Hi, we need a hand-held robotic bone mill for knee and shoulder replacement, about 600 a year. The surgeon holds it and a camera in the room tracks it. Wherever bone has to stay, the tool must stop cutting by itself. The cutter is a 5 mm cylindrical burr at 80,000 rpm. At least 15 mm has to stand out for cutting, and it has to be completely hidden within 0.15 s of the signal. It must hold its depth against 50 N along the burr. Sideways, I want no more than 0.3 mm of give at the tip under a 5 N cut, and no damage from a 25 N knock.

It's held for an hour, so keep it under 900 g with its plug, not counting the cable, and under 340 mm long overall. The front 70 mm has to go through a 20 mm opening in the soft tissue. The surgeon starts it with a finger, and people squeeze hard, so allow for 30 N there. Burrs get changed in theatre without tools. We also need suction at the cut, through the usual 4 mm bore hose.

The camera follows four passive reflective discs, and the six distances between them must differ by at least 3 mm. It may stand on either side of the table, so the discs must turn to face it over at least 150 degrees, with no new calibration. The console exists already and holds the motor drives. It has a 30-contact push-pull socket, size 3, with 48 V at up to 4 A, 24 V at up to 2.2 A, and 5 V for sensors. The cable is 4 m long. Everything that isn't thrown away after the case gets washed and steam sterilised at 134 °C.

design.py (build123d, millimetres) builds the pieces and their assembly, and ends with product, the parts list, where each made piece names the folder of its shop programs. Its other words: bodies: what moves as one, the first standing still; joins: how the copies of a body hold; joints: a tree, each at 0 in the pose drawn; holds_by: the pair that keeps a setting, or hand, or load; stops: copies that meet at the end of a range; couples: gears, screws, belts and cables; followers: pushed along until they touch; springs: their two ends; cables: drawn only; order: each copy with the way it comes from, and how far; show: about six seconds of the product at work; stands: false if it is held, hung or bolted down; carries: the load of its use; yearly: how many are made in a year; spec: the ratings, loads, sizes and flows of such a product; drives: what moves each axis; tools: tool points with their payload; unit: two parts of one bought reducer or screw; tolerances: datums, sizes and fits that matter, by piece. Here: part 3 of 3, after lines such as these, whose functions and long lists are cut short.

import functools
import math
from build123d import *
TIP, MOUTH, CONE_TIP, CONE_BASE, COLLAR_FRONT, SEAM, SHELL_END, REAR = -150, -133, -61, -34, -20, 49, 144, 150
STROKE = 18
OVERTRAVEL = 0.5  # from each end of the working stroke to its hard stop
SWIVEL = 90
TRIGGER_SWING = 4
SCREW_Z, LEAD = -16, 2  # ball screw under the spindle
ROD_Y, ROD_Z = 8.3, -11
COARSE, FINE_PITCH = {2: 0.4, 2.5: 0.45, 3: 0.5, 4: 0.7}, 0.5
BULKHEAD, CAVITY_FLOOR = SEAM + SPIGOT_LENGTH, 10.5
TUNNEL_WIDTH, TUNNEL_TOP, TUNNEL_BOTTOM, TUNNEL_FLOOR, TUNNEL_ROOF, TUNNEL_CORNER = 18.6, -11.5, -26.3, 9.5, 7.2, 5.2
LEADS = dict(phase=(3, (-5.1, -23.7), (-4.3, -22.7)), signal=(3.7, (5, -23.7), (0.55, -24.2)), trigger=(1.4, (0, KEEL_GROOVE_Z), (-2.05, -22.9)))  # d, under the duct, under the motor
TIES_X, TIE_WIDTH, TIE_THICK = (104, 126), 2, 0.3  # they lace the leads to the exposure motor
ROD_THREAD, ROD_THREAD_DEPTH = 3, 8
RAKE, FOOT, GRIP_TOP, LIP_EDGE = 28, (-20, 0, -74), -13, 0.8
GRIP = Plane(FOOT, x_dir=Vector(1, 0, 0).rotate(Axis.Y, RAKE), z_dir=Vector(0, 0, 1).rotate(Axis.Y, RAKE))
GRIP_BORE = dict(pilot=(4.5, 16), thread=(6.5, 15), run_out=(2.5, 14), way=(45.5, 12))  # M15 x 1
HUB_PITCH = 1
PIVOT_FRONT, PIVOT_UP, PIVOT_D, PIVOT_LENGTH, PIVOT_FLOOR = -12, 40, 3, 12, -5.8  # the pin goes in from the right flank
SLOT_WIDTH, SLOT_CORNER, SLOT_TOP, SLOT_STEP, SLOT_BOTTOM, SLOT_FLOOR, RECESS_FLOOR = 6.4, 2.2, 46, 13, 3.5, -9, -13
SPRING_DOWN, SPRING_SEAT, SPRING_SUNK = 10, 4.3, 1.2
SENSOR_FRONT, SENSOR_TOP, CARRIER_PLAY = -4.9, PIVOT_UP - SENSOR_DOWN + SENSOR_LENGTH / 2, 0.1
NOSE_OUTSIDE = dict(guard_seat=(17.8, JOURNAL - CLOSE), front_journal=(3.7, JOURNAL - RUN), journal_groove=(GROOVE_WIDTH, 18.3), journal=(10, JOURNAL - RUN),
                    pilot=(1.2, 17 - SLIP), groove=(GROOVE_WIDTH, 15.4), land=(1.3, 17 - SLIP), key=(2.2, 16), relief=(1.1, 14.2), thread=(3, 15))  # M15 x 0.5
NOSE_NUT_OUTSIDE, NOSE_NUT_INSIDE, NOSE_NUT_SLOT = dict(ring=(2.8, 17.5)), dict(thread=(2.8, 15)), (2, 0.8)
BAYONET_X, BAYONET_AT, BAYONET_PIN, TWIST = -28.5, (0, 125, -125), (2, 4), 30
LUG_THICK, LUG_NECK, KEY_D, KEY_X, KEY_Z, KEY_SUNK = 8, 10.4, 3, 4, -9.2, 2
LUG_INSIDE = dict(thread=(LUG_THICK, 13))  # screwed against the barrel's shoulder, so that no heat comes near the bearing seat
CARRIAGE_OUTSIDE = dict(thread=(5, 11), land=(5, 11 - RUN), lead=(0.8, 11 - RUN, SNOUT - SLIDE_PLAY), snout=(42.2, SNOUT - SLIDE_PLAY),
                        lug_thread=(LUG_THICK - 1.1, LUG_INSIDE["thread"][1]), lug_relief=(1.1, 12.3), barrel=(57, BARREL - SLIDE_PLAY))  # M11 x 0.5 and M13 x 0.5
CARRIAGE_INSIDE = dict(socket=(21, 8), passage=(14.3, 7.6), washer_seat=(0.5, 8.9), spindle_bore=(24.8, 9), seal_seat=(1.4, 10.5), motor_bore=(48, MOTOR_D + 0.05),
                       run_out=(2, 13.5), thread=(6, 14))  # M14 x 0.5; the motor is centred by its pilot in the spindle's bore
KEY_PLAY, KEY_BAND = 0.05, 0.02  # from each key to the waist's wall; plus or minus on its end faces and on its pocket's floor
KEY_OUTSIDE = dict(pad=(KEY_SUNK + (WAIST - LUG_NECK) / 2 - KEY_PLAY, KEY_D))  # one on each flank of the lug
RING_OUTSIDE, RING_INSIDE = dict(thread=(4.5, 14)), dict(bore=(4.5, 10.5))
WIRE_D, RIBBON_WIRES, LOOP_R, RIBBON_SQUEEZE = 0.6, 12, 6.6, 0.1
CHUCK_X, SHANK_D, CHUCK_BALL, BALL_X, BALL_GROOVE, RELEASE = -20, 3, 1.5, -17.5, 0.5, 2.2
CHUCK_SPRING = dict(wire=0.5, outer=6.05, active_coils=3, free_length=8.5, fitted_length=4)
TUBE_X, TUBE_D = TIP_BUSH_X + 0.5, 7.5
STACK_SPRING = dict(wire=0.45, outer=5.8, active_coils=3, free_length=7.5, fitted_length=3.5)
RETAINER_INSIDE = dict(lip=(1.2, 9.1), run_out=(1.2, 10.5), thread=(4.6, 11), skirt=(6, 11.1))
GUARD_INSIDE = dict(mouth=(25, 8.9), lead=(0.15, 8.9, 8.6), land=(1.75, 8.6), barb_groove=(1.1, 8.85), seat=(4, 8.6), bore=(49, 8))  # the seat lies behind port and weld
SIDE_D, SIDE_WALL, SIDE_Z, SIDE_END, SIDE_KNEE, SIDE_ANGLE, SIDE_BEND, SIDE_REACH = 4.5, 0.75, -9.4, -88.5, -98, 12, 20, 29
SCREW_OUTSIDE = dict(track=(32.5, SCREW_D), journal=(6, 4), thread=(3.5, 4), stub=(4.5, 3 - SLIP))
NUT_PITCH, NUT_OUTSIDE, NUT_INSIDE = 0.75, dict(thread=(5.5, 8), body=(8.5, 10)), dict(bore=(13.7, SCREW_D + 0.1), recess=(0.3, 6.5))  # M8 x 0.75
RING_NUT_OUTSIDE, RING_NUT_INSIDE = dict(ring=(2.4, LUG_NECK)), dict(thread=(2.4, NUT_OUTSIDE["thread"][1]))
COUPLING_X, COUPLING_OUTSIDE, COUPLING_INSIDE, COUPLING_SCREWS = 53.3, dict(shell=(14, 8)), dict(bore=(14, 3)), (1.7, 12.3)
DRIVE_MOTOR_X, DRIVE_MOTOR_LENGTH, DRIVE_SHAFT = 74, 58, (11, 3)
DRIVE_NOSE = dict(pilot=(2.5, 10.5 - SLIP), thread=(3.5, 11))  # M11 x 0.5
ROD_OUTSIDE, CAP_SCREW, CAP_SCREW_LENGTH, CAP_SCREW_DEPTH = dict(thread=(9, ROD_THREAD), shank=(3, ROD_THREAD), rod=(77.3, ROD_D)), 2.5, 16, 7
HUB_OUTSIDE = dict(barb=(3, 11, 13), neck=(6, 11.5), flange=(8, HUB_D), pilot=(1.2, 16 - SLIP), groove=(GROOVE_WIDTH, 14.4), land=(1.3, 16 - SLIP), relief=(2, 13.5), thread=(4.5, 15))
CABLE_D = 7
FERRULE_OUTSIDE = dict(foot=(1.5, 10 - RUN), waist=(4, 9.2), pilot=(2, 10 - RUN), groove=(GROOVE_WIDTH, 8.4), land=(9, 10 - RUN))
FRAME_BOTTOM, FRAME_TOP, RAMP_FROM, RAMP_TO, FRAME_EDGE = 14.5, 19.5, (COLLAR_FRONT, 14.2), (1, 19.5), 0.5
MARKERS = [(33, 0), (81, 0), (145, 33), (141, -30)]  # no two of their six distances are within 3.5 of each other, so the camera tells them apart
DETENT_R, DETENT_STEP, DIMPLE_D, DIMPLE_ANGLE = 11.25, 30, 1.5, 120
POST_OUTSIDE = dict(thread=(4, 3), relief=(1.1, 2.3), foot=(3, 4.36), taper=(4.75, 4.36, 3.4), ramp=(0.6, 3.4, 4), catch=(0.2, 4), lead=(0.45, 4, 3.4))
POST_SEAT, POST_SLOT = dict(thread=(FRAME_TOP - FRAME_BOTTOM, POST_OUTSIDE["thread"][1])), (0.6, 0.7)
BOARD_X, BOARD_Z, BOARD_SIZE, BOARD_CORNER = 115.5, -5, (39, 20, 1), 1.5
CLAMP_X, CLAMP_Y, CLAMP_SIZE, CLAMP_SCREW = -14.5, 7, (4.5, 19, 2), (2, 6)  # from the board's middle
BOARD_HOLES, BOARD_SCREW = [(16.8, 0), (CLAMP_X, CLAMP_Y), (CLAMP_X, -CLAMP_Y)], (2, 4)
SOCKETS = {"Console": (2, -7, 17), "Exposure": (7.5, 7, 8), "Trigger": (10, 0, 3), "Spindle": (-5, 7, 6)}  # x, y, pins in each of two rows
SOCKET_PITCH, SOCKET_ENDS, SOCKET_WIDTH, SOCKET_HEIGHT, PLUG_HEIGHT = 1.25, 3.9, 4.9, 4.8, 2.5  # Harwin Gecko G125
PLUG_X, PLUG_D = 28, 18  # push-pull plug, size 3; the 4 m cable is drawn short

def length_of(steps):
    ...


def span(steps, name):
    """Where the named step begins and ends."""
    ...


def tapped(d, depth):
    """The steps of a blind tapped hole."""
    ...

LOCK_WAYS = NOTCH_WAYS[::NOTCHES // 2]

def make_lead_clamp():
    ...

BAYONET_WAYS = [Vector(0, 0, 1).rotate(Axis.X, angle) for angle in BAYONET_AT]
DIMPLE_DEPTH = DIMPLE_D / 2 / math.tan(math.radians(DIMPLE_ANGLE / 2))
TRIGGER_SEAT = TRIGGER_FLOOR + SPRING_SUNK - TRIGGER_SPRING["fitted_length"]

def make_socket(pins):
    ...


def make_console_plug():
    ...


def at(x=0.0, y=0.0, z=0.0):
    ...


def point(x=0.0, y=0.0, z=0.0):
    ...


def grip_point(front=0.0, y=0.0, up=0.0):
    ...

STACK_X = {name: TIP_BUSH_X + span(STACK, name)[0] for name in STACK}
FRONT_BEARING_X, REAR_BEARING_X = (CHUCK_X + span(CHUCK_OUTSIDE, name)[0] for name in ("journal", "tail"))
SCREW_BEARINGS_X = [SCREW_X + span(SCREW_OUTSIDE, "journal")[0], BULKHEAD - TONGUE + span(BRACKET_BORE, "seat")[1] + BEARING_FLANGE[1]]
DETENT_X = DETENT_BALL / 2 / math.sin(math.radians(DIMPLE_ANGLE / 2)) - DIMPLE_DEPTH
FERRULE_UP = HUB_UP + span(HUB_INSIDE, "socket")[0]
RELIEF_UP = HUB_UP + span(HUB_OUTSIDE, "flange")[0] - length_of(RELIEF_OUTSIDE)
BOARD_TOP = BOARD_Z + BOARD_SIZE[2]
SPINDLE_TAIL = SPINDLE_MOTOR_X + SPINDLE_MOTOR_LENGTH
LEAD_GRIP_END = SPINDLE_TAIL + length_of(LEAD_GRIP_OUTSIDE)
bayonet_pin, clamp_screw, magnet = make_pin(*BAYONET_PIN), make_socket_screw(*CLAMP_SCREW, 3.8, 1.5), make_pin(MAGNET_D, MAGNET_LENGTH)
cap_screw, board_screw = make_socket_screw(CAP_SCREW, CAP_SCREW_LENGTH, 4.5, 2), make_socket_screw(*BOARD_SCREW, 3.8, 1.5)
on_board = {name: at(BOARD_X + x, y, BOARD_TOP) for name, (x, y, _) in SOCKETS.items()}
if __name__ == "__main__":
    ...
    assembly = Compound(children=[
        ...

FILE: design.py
        at(BOARD_X + BOARD_HOLES[0][0], BOARD_HOLES[0][1], BOARD_TOP) * board_screw,  # Board screw-1
        at(BOARD_X + CLAMP_X, 0, BOARD_TOP) * make_lead_clamp(),  # Lead clamp-1
        *[at(BOARD_X + x, y, BOARD_TOP + CLAMP_SIZE[2]) * clamp_screw for x, y in BOARD_HOLES[1:]],  # Clamp screw
        on_board["Console"] * make_socket(SOCKETS["Console"][2]),  # Console connector-1
        on_board["Exposure"] * make_socket(SOCKETS["Exposure"][2]),  # Exposure connector-1
        on_board["Spindle"] * make_socket(SOCKETS["Spindle"][2]),  # Spindle connector-1
        on_board["Trigger"] * make_socket(SOCKETS["Trigger"][2]),  # Trigger connector-1
        Pos(PLUG_X, 0, PLUG_D / 2) * make_console_plug(),  # Console plug-1
    ])


# ---------------------------------------------------------------- product
FORWARD, REARWARD, UP, DOWN = [-1, 0, 0], [1, 0, 0], [0, 0, 1], [0, 0, -1]
GRIP_UP, GRIP_DOWN, GRIP_FRONT = list(GRIP.z_dir), list(-GRIP.z_dir), list(-GRIP.x_dir)
STEEL, WELDED, ALUMINIUM, BRONZE, BLACK = "stainless steel 303", "stainless steel 316", "aluminium 6061-T6", "phosphor bronze", "black anodised"
SPRING_STRIP, AMBER = "stainless spring steel 301", "#c07a35 plastic"


def made(folder, material, finish="stainless steel", **more):
    return {"folder": folder, "material": material, "finish": finish, **more}


def unit(name, grams, finish="stainless steel", material="stainless steel 420", **more):
    return {"bought": name, "grams": grams, "finish": finish, "material": material, **more}


def thread(male, steps, pitch, name="thread", mouth=(0, 0, 0), along=(1, 0, 0)):
    """The named step as a thread."""
    a, b = (list(Vector(mouth) + Vector(along) * x) for x in span(steps, name))
    return {"male": male, "d": steps[name][1], "pitch": pitch, "from": a, "to": b}


def put(copies, way=None, travel=20, **more):
    step = {"put": [copies] if isinstance(copies, str) else copies, **more}
    return {**step, "from": way, "travel": travel} if way else step


def rings(name, n=1):
    return [f"{name} inner-{n}", f"{name} outer-{n}"]


def each(name, count):
    return [f"{name}-{n + 1}" for n in range(count)]


PLUG_TOP, WIRE_BEND, CLIMB_X = BOARD_TOP + SOCKET_HEIGHT + PLUG_HEIGHT, 4 * WIRE_D, SHELL_END - 0.6
WIRE_LEVEL = PLUG_TOP + WIRE_BEND
EXPOSURE_LEAD = (3.1, 4.05)  # its diameter, and where it climbs beside the others
LOOP_X, LOOP_ROOM = BOARD_X + CLAMP_X + CLAMP_SIZE[0] / 2 + 2, 2.5  # where the ribbon's loop starts, and the room behind it with the slide at its rear stop
# The signal wires stay together until they are over their plug, so they pass behind the rolling loop and then beside it
BESIDE_THE_LOOP = ["frame", point(LOOP_X + LOOP_R + (STROKE + OVERTRAVEL) / 2 + LOOP_ROOM, SOCKETS["Console"][1], WIRE_LEVEL), FORWARD]


def climb(d, y, low):
    """Up behind the board and forward over it, at three diameters' radius or more."""
    turn = max(3 * d, 9) + 0.2
    return [["frame", point(CLIMB_X - turn, y, low), REARWARD], ["frame", point(CLIMB_X, y, low + turn), UP],
            ["frame", point(CLIMB_X, y, WIRE_LEVEL - turn), UP], ["frame", point(CLIMB_X - turn, y, WIRE_LEVEL), FORWARD]]


def bundle(name, finish, start, side):
    """A lead up the grip, out to its side through the elbow, under duct and bracket, and along the motor to the room above the plugs."""
    (d, (y, z), under_motor), (front, y_grip, up) = LEADS[name], start
    spread = Vector(0, 0.1 * side, 0)
    return {"d": d, "finish": finish, "through": [
        ["frame", grip_point(*start), GRIP_UP], ["frame", grip_point(front, y_grip, up + 13), GRIP_UP],
        ["frame", grip_point(-1.9, 3.4 * side, 48.5), list(GRIP.z_dir + spread)], ["frame", point(TUNNEL_FLOOR + 2.4, 4.85 * side, z), list(spread + (1, 0, 0))],
        *(["frame", point(x, y, z), REARWARD] for x in (TUNNEL_FLOOR + 8, DRIVE_MOTOR_X)), ["frame", point(TIES_X[0], *under_motor), REARWARD], *climb(d, *under_motor)]}


def into_plug(name, column, way=FORWARD, row=0.0):
    """A wire's last bend, down into the top of its plug."""
    x, y, pins = SOCKETS[name]
    x, y = BOARD_X + x + (column - (pins - 1) / 2) * SOCKET_PITCH, y + row * SOCKET_PITCH
    return [["frame", point(x - way[0] * WIRE_BEND, y, WIRE_LEVEL), way], ["frame", point(x, y, PLUG_TOP), DOWN]]


def fanned_out(lead, name, columns, *via):
    """The lead, and from the end of its sleeve one wire to each column of the plug."""
    return [lead, *({"d": WIRE_D, "finish": lead["finish"], "through": [lead["through"][-1], *via, *into_plug(name, column)]} for column in columns)]


def ribbon_wire(k):
    """Out of the grip and up to the roof, down round the rolling loop, under the clamp, then sideways and over to its pin."""
    y, low, clamp = (k - (RIBBON_WIRES - 1) / 2) * WIRE_D, BOARD_TOP + WIRE_D / 2, BOARD_X + CLAMP_X
    front, side = clamp - CLAMP_SIZE[0] / 2, CLAMP_Y + 1.2
    return {"d": WIRE_D, "finish": "red rubber", "through": [
        ["carriage", point(SPINDLE_TAIL, y), REARWARD], ["carriage", point(LEAD_GRIP_END, y), REARWARD],
        ["carriage", point(LEAD_GRIP_END + STROKE, y, low + 2 * LOOP_R), REARWARD], ["carriage", point(LOOP_X, y, low + 2 * LOOP_R), REARWARD],
        ["frame", point(LOOP_X, y, low), FORWARD], ["frame", point(front, y, low), FORWARD],
        ["frame", point(front - WIRE_BEND, y + WIRE_BEND, low + 0.3), [0, 1, 0]], ["frame", point(front - WIRE_BEND, side, low + 0.3 + WIRE_BEND), UP],
        ["frame", point(clamp + 1, CLAMP_Y, WIRE_LEVEL), REARWARD], *into_plug("Spindle", k // 2, REARWARD, k % 2 - 0.5)]}


SPINDLE_MOTOR = "sterilisable brushless motor 12.7 x 51, 48 V, 90,000 rpm, 9.5 mN m, Hall sensors, winding thermistor, shaft seal, high-flex ribbon lead"
EXPOSURE_MOTOR = "sterilisable brushless gear motor 12.7 x 64, 24 V, geared 5:1, 12,240 rpm and 40 mN m at its output, Hall sensors, encoder with line driver"
FRONT_BEARING_NAME, REAR_BEARING_NAME, SHANK_BEARING_NAME = (
    f"autoclavable hybrid handpiece ball bearing {size}, polyamide-imide cage, for 100,000 rpm" for size in ("5x9x3 with PTFE seals", "4x9x4", "3x6x2.5"))
BALL_SCREW = "miniature ball screw 5 x 2, hardened and ground stainless, preloaded nut with an M8 x 0.75 nose, 450 N dynamic, machined end"
DETENT = "stainless spring plunger 3 x 7 with a captive 2 mm ball, 4.5 to 7.5 N"
BALL_WAYS = [list(Vector(0, 0, 1).rotate(Axis.X, 120 * k)) for k in range(3)]
ATTACHMENT = ["Attachment hub-1", "Hub pin-1", "Attachment tube-1", *each("Shank bearing outer", 5), "Attachment spacer-1", "Attachment spring-1", "Tip bush-1", "Tip seal-1"]
FERRULE_TOP = FERRULE_UP + length_of(FERRULE_OUTSIDE)
ON_THE_SHANK = [*each("Shank bearing inner", 5), *each("Shank spacer", 2)]

product = {
    "name": "Handheld robotic bone mill, handpiece",
    "yearly": 600,
    "pieces": {
        "Front housing": made("front_housing", ALUMINIUM, BLACK, threads=[
            thread(False, GRIP_BORE, HUB_PITCH, mouth=FOOT, along=GRIP_UP),
            *(thread(False, tapped(ROD_THREAD, ROD_THREAD_DEPTH), COARSE[ROD_THREAD], mouth=(BULKHEAD, y, ROD_Z), along=FORWARD) for y in (ROD_Y, -ROD_Y))]),
        "Rear shell": made("rear_shell", "aluminium 6063-T6", BLACK),
        "Shell gasket": made("shell_gasket", "rubber EPDM", "black rubber"),
        "Housing cap": made("housing_cap", ALUMINIUM, BLACK),
        "Connection cap": made("connection_cap", ALUMINIUM, "aluminium"),
        "Tie rod": made("tie_rod", STEEL, threads=[thread(True, ROD_OUTSIDE, COARSE[ROD_THREAD])]),
        "Nose piece": made("nose_piece", STEEL, threads=[thread(True, NOSE_OUTSIDE, FINE_PITCH)]),
        "Nose nut": made("nose_nut", STEEL, threads=[thread(False, NOSE_NUT_INSIDE, FINE_PITCH)]),
        # Bushes, keys and ball screw lie in the sealed room and run in steam-proof PFPE grease. The bushes also lead the spindle motor's heat into the housing.
        "Front bush": made("front_bush", BRONZE, "bronze"),
        "Rear bush": made("rear_bush", BRONZE, "bronze"),
        "Guide key": made("guide_key", BRONZE, "bronze"),
        "Ring nut": made("ring_nut", STEEL, threads=[thread(False, RING_NUT_INSIDE, NUT_PITCH)]),
        "Motor bracket": made("motor_bracket", ALUMINIUM, "aluminium"),
        "Lead duct": made("lead_duct", "PPSU", AMBER),
        "Screw spacer": made("screw_spacer", STEEL),
        "Carriage": made("carriage", WELDED, threads=[*(thread(True, CARRIAGE_OUTSIDE, FINE_PITCH, name) for name in ("thread", "lug_thread")), thread(False, CARRIAGE_INSIDE, FINE_PITCH)]),
        "Carriage lug": made("carriage_lug", STEEL, threads=[thread(False, LUG_INSIDE, FINE_PITCH)]),
        "Motor ring": made("motor_ring", STEEL, threads=[thread(True, RING_OUTSIDE, FINE_PITCH)]),
        "Lead grip": made("lead_grip", "PPSU", AMBER),
        "Lead clamp": made("lead_clamp", "PPSU", AMBER),
        "Chuck spindle": made("chuck_spindle", "stainless steel 420"),
        "Chuck sleeve": made("chuck_sleeve", "stainless steel 420"),
        "Chuck spring": made("chuck_spring", "stainless steel 304"),
        "Attachment hub": made("attachment_hub", WELDED),
        "Attachment tube": made("attachment_tube", WELDED),
        "Attachment spacer": made("attachment_spacer", WELDED),
        "Attachment spring": made("attachment_spring", "stainless steel 304"),
        "Shank spacer": made("shank_spacer", "PPSU", AMBER),
        "Tip bush": made("tip_bush", "PPSU", AMBER),
        "Retaining nut": made("retaining_nut", STEEL, threads=[thread(False, RETAINER_INSIDE, FINE_PITCH)]),
        "Burr shank": made("burr_shank", "stainless steel 420"),
        "Burr head": made("burr_head", "stainless steel 420"),
        "Guard cone": made("guard_cone", WELDED),
        "Guard tube": made("guard_tube", WELDED),
        "Guard bush": made("guard_bush", "PPSU", AMBER),
        "Side tube": made("side_tube", WELDED),  # hard drawn
        "Hose barb": made("hose_barb", WELDED),
        "Array collar": made("array_collar", "titanium grade 2"),
        "Array frame": made("array_frame", "titanium grade 2", threads=[thread(False, POST_SEAT, COARSE[3], mouth=(x, y, FRAME_TOP), along=DOWN) for x, y in MARKERS]),
        "Marker post": made("marker_post", STEEL, threads=[thread(True, POST_OUTSIDE, COARSE[3])]),
        "Marker base": made("marker_base", "ABS", "#1a1a1c plastic"),
        "Marker cap": made("marker_cap", "ABS", "#1a1a1c plastic"),
        "Marker film": made("marker_film", "PET", "#a8a8a8 plastic"),  # faced with retro-reflective glass beads
        "Trigger": made("trigger", ALUMINIUM, BLACK),
        "Trigger spring": made("trigger_spring", "stainless steel 304"),
        "Sensor carrier": made("sensor_carrier", "PPSU", AMBER),
        "Cable hub": made("cable_hub", STEEL, threads=[thread(True, HUB_OUTSIDE, HUB_PITCH)]),
        "Cable ferrule": made("cable_ferrule", "PPSU", AMBER),
        "Strain relief": made("strain_relief", "silicone", "#4a4a4c rubber"),
        "Junction board": made("junction_board", "FR4", "green"),
        "Spindle motor": unit(SPINDLE_MOTOR, 28),
        "Spindle rotor": unit(SPINDLE_MOTOR, 8),
        "Exposure motor": unit(EXPOSURE_MOTOR, 38, threads=[thread(True, DRIVE_NOSE, FINE_PITCH)]),
        "Exposure rotor": unit(EXPOSURE_MOTOR, 11),
        "Lead screw": unit(BALL_SCREW, 6, threads=[thread(True, SCREW_OUTSIDE, COARSE[4])]),
        "Lead nut": unit(BALL_SCREW, 5, threads=[thread(True, NUT_OUTSIDE, NUT_PITCH)]),
        "Coupling": unit("stainless slit coupling 8 x 14, bores 3, 0.2 N m, for 0.1 mm of offset", 3.6, material=STEEL, threads=[
            thread(False, dict(thread=(2.5, 2)), COARSE[2], mouth=(x, 0, -COUPLING_OUTSIDE["shell"][1] / 2), along=UP) for x in COUPLING_SCREWS]),
        "Front bearing inner": unit(FRONT_BEARING_NAME, 0.2),
        "Front bearing outer": unit(FRONT_BEARING_NAME, 0.4),
        "Rear bearing inner": unit(REAR_BEARING_NAME, 0.35),
        "Rear bearing outer": unit(REAR_BEARING_NAME, 0.6),
        "Shank bearing inner": unit(SHANK_BEARING_NAME, 0.1),
        "Shank bearing outer": unit(SHANK_BEARING_NAME, 0.2),
        "Screw bearing inner": unit("flanged stainless ball bearing F684 4x9x2.5", 0.2),
        "Screw bearing outer": unit("flanged stainless ball bearing F684 4x9x2.5", 0.5),
        "Wave washer": unit("bearing preload wave washer 7.6 x 8.8, free height 1.1", 0.02, material=SPRING_STRIP, flexible=True),
        "Collar spring": unit("gap-type wave spring 20.2 x 23.2, free height 1.5, 50 N at 0.8", 0.28, material=SPRING_STRIP, flexible=True),
        "Lock band": unit("flat-wire hoop ring 0.45 x 2.5, free bore 13.5", 0.39, material=SPRING_STRIP, flexible=True),
        "Lock ball": {"bought": "BALL 2", "material": "stainless steel 420"},
        "Hub pin": {"bought": "ISO2338 2x3", "material": WELDED},
        "Bayonet pin": {"bought": "ISO2338 2x4", "material": WELDED, "finish": "stainless steel"},
        "Chuck ball": {"bought": "BALL 1.5", "material": "stainless steel 420"},
        "Detent plunger": unit(DETENT, 0.22, material=STEEL),
        "Detent ball": unit(DETENT, 0.03),
        "Drive pin": unit("coiled spring pin 1.5 x 7", 0.07),
        "Trigger pin": unit("coiled spring pin ISO 8750 3 x 12", 0.45, "blackened steel"),
        "Trigger magnet": unit("samarium-cobalt disc magnet 3 x 2, for 300 C", 0.12),
        "Home magnet": unit("samarium-cobalt disc magnet 3 x 2, for 300 C", 0.12),
        "Hall sensor": unit("linear Hall sensor 5 V, ratiometric, side-looking, in a potted 4 x 6 barrel", 0.3, "black plastic", "PPS-GF40"),
        "Lock nut": {"bought": "ISO4035 M4", "material": "stainless steel 316"},
        "Coupling screw": {"bought": "ISO4026 M2x2", "material": "stainless steel 316"},
        "Hub screw": {"bought": "ISO4026 M3x4", "material": "stainless steel 316", "finish": "stainless steel"},
        "Cap screw": unit("sealing socket screw M2.5 x 16, A4-70, with an O-ring in its head", 0.85, material="stainless steel 316",
                          threads=[thread(True, dict(thread=(CAP_SCREW_LENGTH, CAP_SCREW)), COARSE[CAP_SCREW], along=DOWN)]),
        "Board screw": {"bought": "ISO4762 M2x4", "material": "stainless steel 316"},
        "Clamp screw": {"bought": "ISO4762 M2x6", "material": "stainless steel 316"},
        "Lead tie": unit("PTFE lacing tape 2 x 0.3", 0.06, "white plastic", "PTFE", flexible=True),
        "Shell seal": unit("O-ring 32 x 1 EPDM", 0.1, "black rubber", "rubber EPDM"),
        "Nose seal": {"bought": "ORING 15x1", "material": "rubber EPDM"},
        "Hub seal": {"bought": "ORING 14x1", "material": "rubber EPDM"},
        "Jacket seal": {"bought": "ORING 7x1", "material": "rubber EPDM"},
        "Potting": unit("steam-proof epoxy potting compound", 0.2, "black plastic", "resin"),
        "Ferrule seal": {"bought": "ORING 8x1", "material": "rubber EPDM"},
        "Motor seal": {"bought": "ORING 9x1", "material": "rubber EPDM"},
        "Journal seal": {"bought": "ORING 18x1", "material": "rubber EPDM"},
        "Wiper ring": unit("eyeless retaining ring for a 15.2 bore, 0.4 thick", 0.15, material=SPRING_STRIP, flexible=True),
        "Wiper": unit("spring-loaded lip seal 12 x 15 x 2.4", 0.3, "black rubber", "rubber FKM"),
        "Tip seal": unit("PTFE rotary lip seal 3 x 4.6 x 1.2, light contact", 0.02, "#b9a98a plastic", "PTFE", flexible=True),
        **{f"{name} connector": unit(f"keyed socket and plug, Gecko G125 2 x {pins}, 2 A a pin", 0.1 * pins, "black plastic", "PA6-GF30") for name, (_, _, pins) in SOCKETS.items()},
        "Console plug": unit("sealed push-pull plug, size 3, 30 contacts, the screen on its shell", 55, "chrome", "brass C360"),
    },
    "bodies": {
        "frame": ["Front housing-1"],
        "carriage": ["Carriage-1", "Carriage lug-1", *each("Guide key", 2), "Lead nut-1", "Ring nut-1", "Spindle motor-1", "Motor ring-1", "Lead grip-1", "Home magnet-1",
                     "Motor seal-1", "Wave washer-1", "Front bearing outer-1", "Rear bearing outer-1", *ATTACHMENT, "Retaining nut-1", *each("Lock ball", 2), "Lock band-1"],
        "spindle": ["Chuck spindle-1", "Spindle rotor-1", "Drive pin-1", *each("Chuck ball", 3), "Chuck sleeve-1", "Chuck spring-1",
                    "Front bearing inner-1", "Rear bearing inner-1", *ON_THE_SHANK, "Burr shank-1", "Burr head-1"],
        "screw": ["Lead screw-1", "Exposure rotor-1", "Coupling-1", *each("Coupling screw", 2), *each("Screw bearing inner", 2), "Screw spacer-1", "Lock nut-1"],
        "array": ["Array collar-1", "Collar spring-1", "Array frame-1", *each("Marker post", 4), *each("Marker base", 4), *each("Marker film", 4), *each("Marker cap", 4)],
        "detent": ["Detent ball-1"],
        "trigger": ["Trigger-1", "Trigger magnet-1"],
    },
    # Every thread but the retaining nut's is set with a steam-proof thread locker, which stands under no join
    "joins": [
        ["Front bush-1", "Nose piece-1", "press"], ["Wiper-1", "Nose piece-1", "press"], ["Wiper ring-1", "Nose piece-1", "snap"], ["Rear bush-1", "Motor bracket-1", "press"],
        *([key, "Carriage lug-1", "glue"] for key in each("Guide key", 2)), ["Lead grip-1", "Motor ring-1", "glue"], ["Home magnet-1", "Lead grip-1", "glue"],
        ["Drive pin-1", "Chuck spindle-1", "press"], ["Trigger pin-1", "Front housing-1", "press"],  # spring pins, drawn as they sit
        ["Front bearing inner-1", "Chuck spindle-1", "press"], ["Rear bearing inner-1", "Chuck spindle-1", "press"],  # k5 seats, drawn at their nominal size
        ["Attachment tube-1", "Attachment hub-1", "weld"], ["Tip bush-1", "Attachment tube-1", "press"], ["Tip seal-1", "Tip bush-1", "press"],
        ["Shank bearing outer-5", "Attachment hub-1", "glue"], ["Lock band-1", "Retaining nut-1", "snap"],
        ["Hub pin-1", "Attachment hub-1", "press"],  # an m6 pin in a reamed hole, drawn at its nominal size
        ["Burr head-1", "Burr shank-1", "braze"],  # nickel filler, in the furnace run that hardens both
        ["Guard tube-1", "Guard cone-1", "weld"],
        *([pin, "Guard cone-1", "weld"] for pin in each("Bayonet pin", 3)),  # laser welded over and polished flush
        ["Side tube-1", "Guard tube-1", "weld"], ["Hose barb-1", "Side tube-1", "weld"],
        ["Guard bush-1", "Guard tube-1", "press"],
        ["Array frame-1", "Array collar-1", "weld"],  # laser weld along both flanks
        ["Collar spring-1", "Array collar-1", "snap"], ["Detent plunger-1", "Front housing-1", "glue"],
        *([f"Marker cap-{n}", f"Marker base-{n}", "weld"] for n in range(1, 5)),  # ultrasonic
        *([f"Marker base-{n}", f"Marker post-{n}", "snap"] for n in range(1, 5)),
        ["Trigger magnet-1", "Trigger-1", "glue"], ["Hall sensor-1", "Sensor carrier-1", "glue"],
        *([tie, "Exposure motor-1", "tie"] for tie in each("Lead tie", 2)),
        ["Strain relief-1", "Cable hub-1", "snap"], ["Potting-1", "Cable ferrule-1", "glue"],
        *([f"{name} connector-1", "Junction board-1", "solder"] for name in SOCKETS),
    ],
    "joints": [
        {"name": "exposure", "type": "slide", "on": "frame", "moves": "carriage", "at": point(), "axis": REARWARD, "range": [-OVERTRAVEL, STROKE + OVERTRAVEL]},
        {"name": "spin", "type": "hinge", "on": "carriage", "moves": "spindle", "at": point(), "axis": FORWARD},
        {"name": "screw", "type": "hinge", "on": "frame", "moves": "screw", "at": point(SCREW_BEARINGS_X[0], 0, SCREW_Z), "axis": REARWARD},
        {"name": "swivel", "type": "hinge", "on": "frame", "moves": "array", "at": point(COLLAR_FRONT / 2), "axis": REARWARD, "range": [-SWIVEL, SWIVEL],
         "holds_by": ["Detent ball-1", "Array collar-1"]},
        {"name": "detent", "type": "slide", "on": "frame", "moves": "detent", "at": point(DETENT_X, 0, -DETENT_R), "axis": REARWARD, "range": [0, DIMPLE_DEPTH]},
        {"name": "trigger", "type": "hinge", "on": "frame", "moves": "trigger", "at": grip_point(PIVOT_FRONT, 0, PIVOT_UP), "axis": [0, -1, 0], "range": [0, TRIGGER_SWING]},
    ],
    "couples": [{"follows": "screw", "drive": "exposure", "ratio": -360 / LEAD, "between": ["Lead screw-1", "Lead nut-1"], "unit": True}],
    "followers": [{"joint": "detent", "between": ["Detent ball-1", "Array collar-1"], "toward": -1}],
    "stops": [
        {"joint": "exposure", "at": -OVERTRAVEL, "between": ["Carriage lug-1", "Front housing-1"]},
        {"joint": "exposure", "at": STROKE + OVERTRAVEL, "between": ["Lead nut-1", "Screw bearing outer-1"]},
        *({"joint": "swivel", "at": a, "between": ["Array collar-1", "Front housing-1"]} for a in (-SWIVEL, SWIVEL)),
        *({"joint": "trigger", "at": a, "between": ["Trigger-1", "Front housing-1"]} for a in (0, TRIGGER_SWING)),
    ],
    "springs": [
        {"copy": "Chuck spring-1", "from": ["spindle", point(FRONT_BEARING_X)], "to": ["spindle", point(FRONT_BEARING_X - CHUCK_SPRING["fitted_length"])]},
        {"copy": "Attachment spring-1", "from": ["carriage", point(STACK_X["spring"])], "to": ["carriage", point(STACK_X["spring"] + STACK_SPRING["fitted_length"])]},
        {"copy": "Trigger spring-1", "from": ["frame", grip_point(SLOT_FLOOR + SPRING_SUNK, 0, PIVOT_UP - SPRING_DOWN)],
         "to": ["trigger", grip_point(PIVOT_FRONT + TRIGGER_SEAT, 0, PIVOT_UP - SPRING_DOWN)]},
    ],
    # Exposure: 50 N and the wiper's 9 N on the ball screw (lead 2, efficiency 0.9, 4 mN m of preload drag) take 25 of the gear motor's 40 mN m; 94 N take 40, the drive's limit.
    # 6,000 rpm at its output give 200 mm/s. Without power, the wiper and the gearing hold the carriage's 1.5 N of weight.
    # Spin: 9.5 mN m at 1.9 A, and 20 mN m at the drive's 4 A limit; 80,000 rpm. Both brake electrically.
    "drives": [
        {"joint": "exposure", "by": ["Exposure motor-1", "Exposure rotor-1"], "rated": 50, "peak": 94, "speed": 200, "brake": False},
        {"joint": "spin", "by": ["Spindle motor-1", "Spindle rotor-1"], "rated": 0.0095, "peak": 0.02, "speed": 480000, "brake": False},
    ],
    "tools": [{"on": "Burr head-1", "at": point(TIP), "payload_kg": 0}],  # it carries nothing; the cutting force stands under "carries"
    "carries": [{"on": ["Burr head-1"], "newtons": 25, "way": UP}],
    # Rails, all from the console's isolated medical supply, through the console plug and the main cable:
    #   48 V, 4 A peak: spindle drive -> phase bundle -> console connector -> spindle connector -> spindle lead -> spindle motor (two pins a phase)
    #   24 V, 2.2 A peak: exposure drive -> phase bundle -> console connector -> exposure connector -> exposure lead -> exposure motor (two pins a phase)
    #   5 V, 0.1 A: signal bundle -> junction board -> calibration memory, temperature and home sensors, both motors' Hall sensors, encoder, trigger sensor
    # Inputs of the console, back through the screened signal bundle: six Hall lines, encoder A and B as differential pairs, trigger, home, spindle thermistor, I2C.
    # Home: the sensor at the board's front edge reads the carriage's magnet over its last 3 mm. It zeroes the encoder short of the stop, and confirms every retraction.
    # Stop: on release of trigger and pedal, lost tracking, a board above its temperature limit or the watchdog, the console first draws the burr into its guard (90 ms) and brakes the spindle on its
    # shorted phases, from a hold-up capacitor if the mains has failed. It cuts both drive rails when the home sensor answers, or after 0.2 s. There is no brake and no fan.
    # Park: for a burr change and for cleaning, the slide is driven fully out with the spindle's rail off, where the retaining nut stands clear of the nose.
    "cables": [
        {"d": CABLE_D, "finish": "#4a4a4c rubber", "through": [
            ["frame", grip_point(up=FERRULE_UP + length_of(FERRULE_OUTSIDE)), GRIP_DOWN], ["frame", grip_point(up=RELIEF_UP), GRIP_DOWN],
            ["frame", [-16, 0, CABLE_D / 2 + 1], REARWARD], ["frame", [PLUG_X, 0, PLUG_D / 2], REARWARD]]},
        *fanned_out(bundle("phase", "white rubber", (0, -1.9, FERRULE_TOP), -1), "Console", range(11, 17)),
        *fanned_out(bundle("signal", "black rubber", (0, 1.5, FERRULE_TOP), 1), "Console", range(11), BESIDE_THE_LOOP),
        *fanned_out(bundle("trigger", "blue rubber", (SENSOR_FRONT + 0.6, 0, SENSOR_TOP), 0), "Trigger", range(SOCKETS["Trigger"][2])),
        *fanned_out({"d": EXPOSURE_LEAD[0], "finish": "red rubber", "through": [
            ["frame", point(DRIVE_MOTOR_X + DRIVE_MOTOR_LENGTH, EXPOSURE_LEAD[1], SCREW_Z - 1), REARWARD], *climb(*EXPOSURE_LEAD, SCREW_Z - 1)]}, "Exposure", range(SOCKETS["Exposure"][2])),
        *(ribbon_wire(k) for k in range(RIBBON_WIRES)),
    ],
    "order": [
        {"group": "chuck", "steps": [
            put("Chuck spindle-1"), put(rings("Rear bearing"), REARWARD, 10), put(rings("Front bearing"), FORWARD, 20), put("Chuck spring-1", FORWARD, 18),
            *(put(f"Chuck ball-{k + 1}", way, 5) for k, way in enumerate(BALL_WAYS)), put("Chuck sleeve-1", FORWARD, 14), put("Drive pin-1", UP, 10)]},
        {"group": "carriage", "steps": [put("Carriage-1"), put("Carriage lug-1", FORWARD, 62)]},
        {"group": "bracket", "steps": [put("Motor bracket-1"), put("Rear bush-1", FORWARD, 28), put(rings("Screw bearing"), FORWARD, 10)]},
        {"group": "lead grip", "steps": [put("Lead grip-1"), put("Home magnet-1", REARWARD, 5)]},

        {"group": "core", "steps": [
            put(["@carriage"]), put("Guide key-1", [0, 1, 0], 6), put("Guide key-2", [0, -1, 0], 6),
            put("Wave washer-1", REARWARD, 86), put(["@chuck"], REARWARD, 102), put("Motor seal-1", REARWARD, 62),
            put(["Spindle motor-1", "Spindle rotor-1"], REARWARD, 62), put("Motor ring-1", REARWARD, 8), put(["@lead grip"], REARWARD, 8),
            put(["Lead screw-1", "Lead nut-1"], REARWARD, 12), put("Ring nut-1", FORWARD, 6), put(["@bracket"], REARWARD, 40), put("Screw spacer-1", REARWARD, 32),
            put(rings("Screw bearing", 2), REARWARD, 30), put("Lock nut-1", REARWARD, 28), put("Coupling-1", REARWARD, 24), put("Coupling screw-1", DOWN, 8),
            put(["Exposure motor-1", "Exposure rotor-1"], REARWARD, 14), put("Coupling screw-2", DOWN, 8)]},
        {"group": "board", "steps": [put("Junction board-1"), put([f"{name} connector-1" for name in SOCKETS], UP, 8)]},
        {"group": "cable", "steps": [put("Cable ferrule-1"), put("Potting-1", in_place="poured"), put("Ferrule seal-1", GRIP_UP, 12)]},
        {"group": "hub", "steps": [
            put("Cable hub-1"), put("Hub seal-1", GRIP_UP, 12), put("Jacket seal-1", GRIP_UP, 22), put(["@cable"], GRIP_UP, 22), put("Strain relief-1", GRIP_DOWN, 12)]},
        {"group": "cap", "steps": [put("Housing cap-1"), put("Shell gasket-1", FORWARD, 8), put("Shell seal-2", FORWARD, 6)]},
        {"group": "sensor", "steps": [put("Sensor carrier-1"), put("Hall sensor-1", GRIP_UP, 8)]},
        {"group": "trigger", "steps": [put("Trigger-1"), put("Trigger magnet-1", list(GRIP.x_dir), 6)]},
        {"group": "nose", "steps": [put("Nose piece-1"), put("Front bush-1", FORWARD, 36), put("Wiper-1", FORWARD, 26), put("Wiper ring-1", FORWARD, 24),
                                    put("Nose seal-1", REARWARD, 12), put("Journal seal-1", REARWARD, 24)]},
        {"group": "tip", "steps": [put("Tip bush-1"), put("Tip seal-1", REARWARD, 4)]},
        {"group": "attachment", "steps": [
            put("Attachment hub-1"), put("Hub pin-1", UP, 4), put("Attachment tube-1", FORWARD, 12), put(rings("Shank bearing", 5), REARWARD, 6),
            put("Attachment spring-1", FORWARD, 60), put(rings("Shank bearing", 4), FORWARD, 56), put("Shank spacer-2", FORWARD, 54), put(rings("Shank bearing", 3), FORWARD, 35), put("Attachment spacer-1", FORWARD, 32),
            put(rings("Shank bearing", 2), FORWARD, 30), put("Shank spacer-1", FORWARD, 27), put(rings("Shank bearing"), FORWARD, 8), put(["@tip"], FORWARD, 6)]},
        *({"group": f"marker {n}", "steps": [put(f"Marker base-{n}"), put(f"Marker film-{n}", UP, 5), put(f"Marker cap-{n}", UP, 8)]} for n in range(1, 5)),
        {"group": "array", "steps": [put("Array collar-1"), put("Array frame-1", UP, 10), put(each("Marker post", 4), UP, 8), put("Collar spring-1", FORWARD, 8)]},
        {"group": "guard", "steps": [
            put("Guard tube-1"), put("Side tube-1", DOWN, 8), put("Hose barb-1", REARWARD, 5), put("Guard cone-1", REARWARD, 14),
            *(put(f"Bayonet pin-{k + 1}", list(out), 6) for k, out in enumerate(BAYONET_WAYS)), put("Guard bush-1", FORWARD, 36)]},
        {"group": "burr", "steps": [put("Burr shank-1"), put("Burr head-1", FORWARD, 6)]},
        put("Front housing-1"), put(["@sensor"], GRIP_DOWN, 28), put("Trigger spring-1", GRIP_FRONT, 14), put(["@trigger"], GRIP_FRONT, 14),
        put("Trigger pin-1", [0, 1, 0], 22), put(["@hub"], GRIP_DOWN, 14),
        *(put(f"Hub screw-{k + 1}", list(GRIP.x_dir.rotate(Axis((0, 0, 0), GRIP.z_dir), 90 * k)), 7) for k in range(4)),
        put(["Detent plunger-1", "Detent ball-1"], FORWARD, 10), put(["@nose"], FORWARD, 14), put("Nose nut-1", REARWARD, 50),
        # the leads are drawn through the tunnel first, and the duct is slid in over them
        put("Shell seal-1", REARWARD, 6), put("Lead duct-1", REARWARD, 48), put(["@core"], REARWARD, 100), put(each("Tie rod", 2), REARWARD, 24), put(each("Lead tie", 2), in_place="tied"),
        put("Connection cap-1", REARWARD, 8), put(["@board"], UP, 10), put("Board screw-1", UP, 12), put("Lead clamp-1", UP, 8), put(each("Clamp screw", 2), UP, 12),
        put("Rear shell-1", REARWARD, 98), put(["@cap"], REARWARD, 8), put(each("Cap screw", 2), REARWARD, 22),  # 0.3 N m, for 600 N each; steam adds 330 N
        put(["@array"], FORWARD, 46), put(["@attachment"], FORWARD, 24),
        # the attachment, not yet held by its nut, stands forward on the chuck's spring while the burr goes in
        put(["@burr"], FORWARD, 124, aside={**{copy: [-RELEASE, 0, 0] for copy in ["Chuck sleeve-1", *ATTACHMENT, *ON_THE_SHANK]},
                                            **{f"Chuck ball-{k + 1}": [BALL_GROOVE * v for v in way] for k, way in enumerate(BALL_WAYS)}}),
        put("Retaining nut-1", FORWARD, 120), *(put(f"Lock ball-{k + 1}", list(out), 4) for k, out in enumerate(LOCK_WAYS)), put("Lock band-1", FORWARD, 118),
        put(["@guard"], FORWARD, 138, turn={"at": point(), "axis": REARWARD, "angle": -TWIST}),
        *(put([f"@marker {n}"], UP, 12) for n in range(1, 5)),
        put("Console plug-1", UP, 5),
    ],
    "show": [
        {"move": {"swivel": 2 * DETENT_STEP, "exposure": STROKE}, "seconds": 1.2},
        {"move": {"trigger": TRIGGER_SWING, "spin": 360}, "seconds": 0.4},
        {"move": {"exposure": STROKE - 13, "spin": 1260}, "seconds": 0.8, "steady": True},
        {"move": {"exposure": STROKE, "spin": 1800}, "seconds": 0.5, "steady": True},
        {"move": {"exposure": STROKE - 7, "spin": 2340}, "seconds": 0.5, "steady": True},
        {"move": {"exposure": STROKE, "spin": 2880}, "seconds": 0.5, "steady": True},
        {"move": {"exposure": 0, "spin": 3960}, "seconds": 1, "steady": True},
        {"move": {"trigger": 0, "spin": 4320}, "seconds": 0.4},
        {"move": {"swivel": 0}, "seconds": 0.9},
    ],
    "tolerances": {
        "Guide key": {"features": [{"at": [x, KEY_D / 4, 0], "place": KEY_BAND} for x in (0, length_of(KEY_OUTSIDE))]},
        "Carriage lug": {"features": [{"at": [KEY_X + KEY_D / 4, side * (LUG_NECK / 2 - KEY_SUNK), KEY_Z], "place": KEY_BAND} for side in (1, -1)]},
    },
    "stands": False,
    "spec": {
        "grams": 780,
        "volts": 48,
        "flows": [{"of": "water", "in": point(MOUTH + 1, 0, -(TUBE_D + GUARD_INSIDE["mouth"][1]) / 4), "out": point(SIDE_END + 12, 0, SIDE_Z)}],  # suction at the burr
        "loads": [{"joint": "trigger", "newtons": 30}, {"joint": "exposure", "newtons": 50}],
    },
}
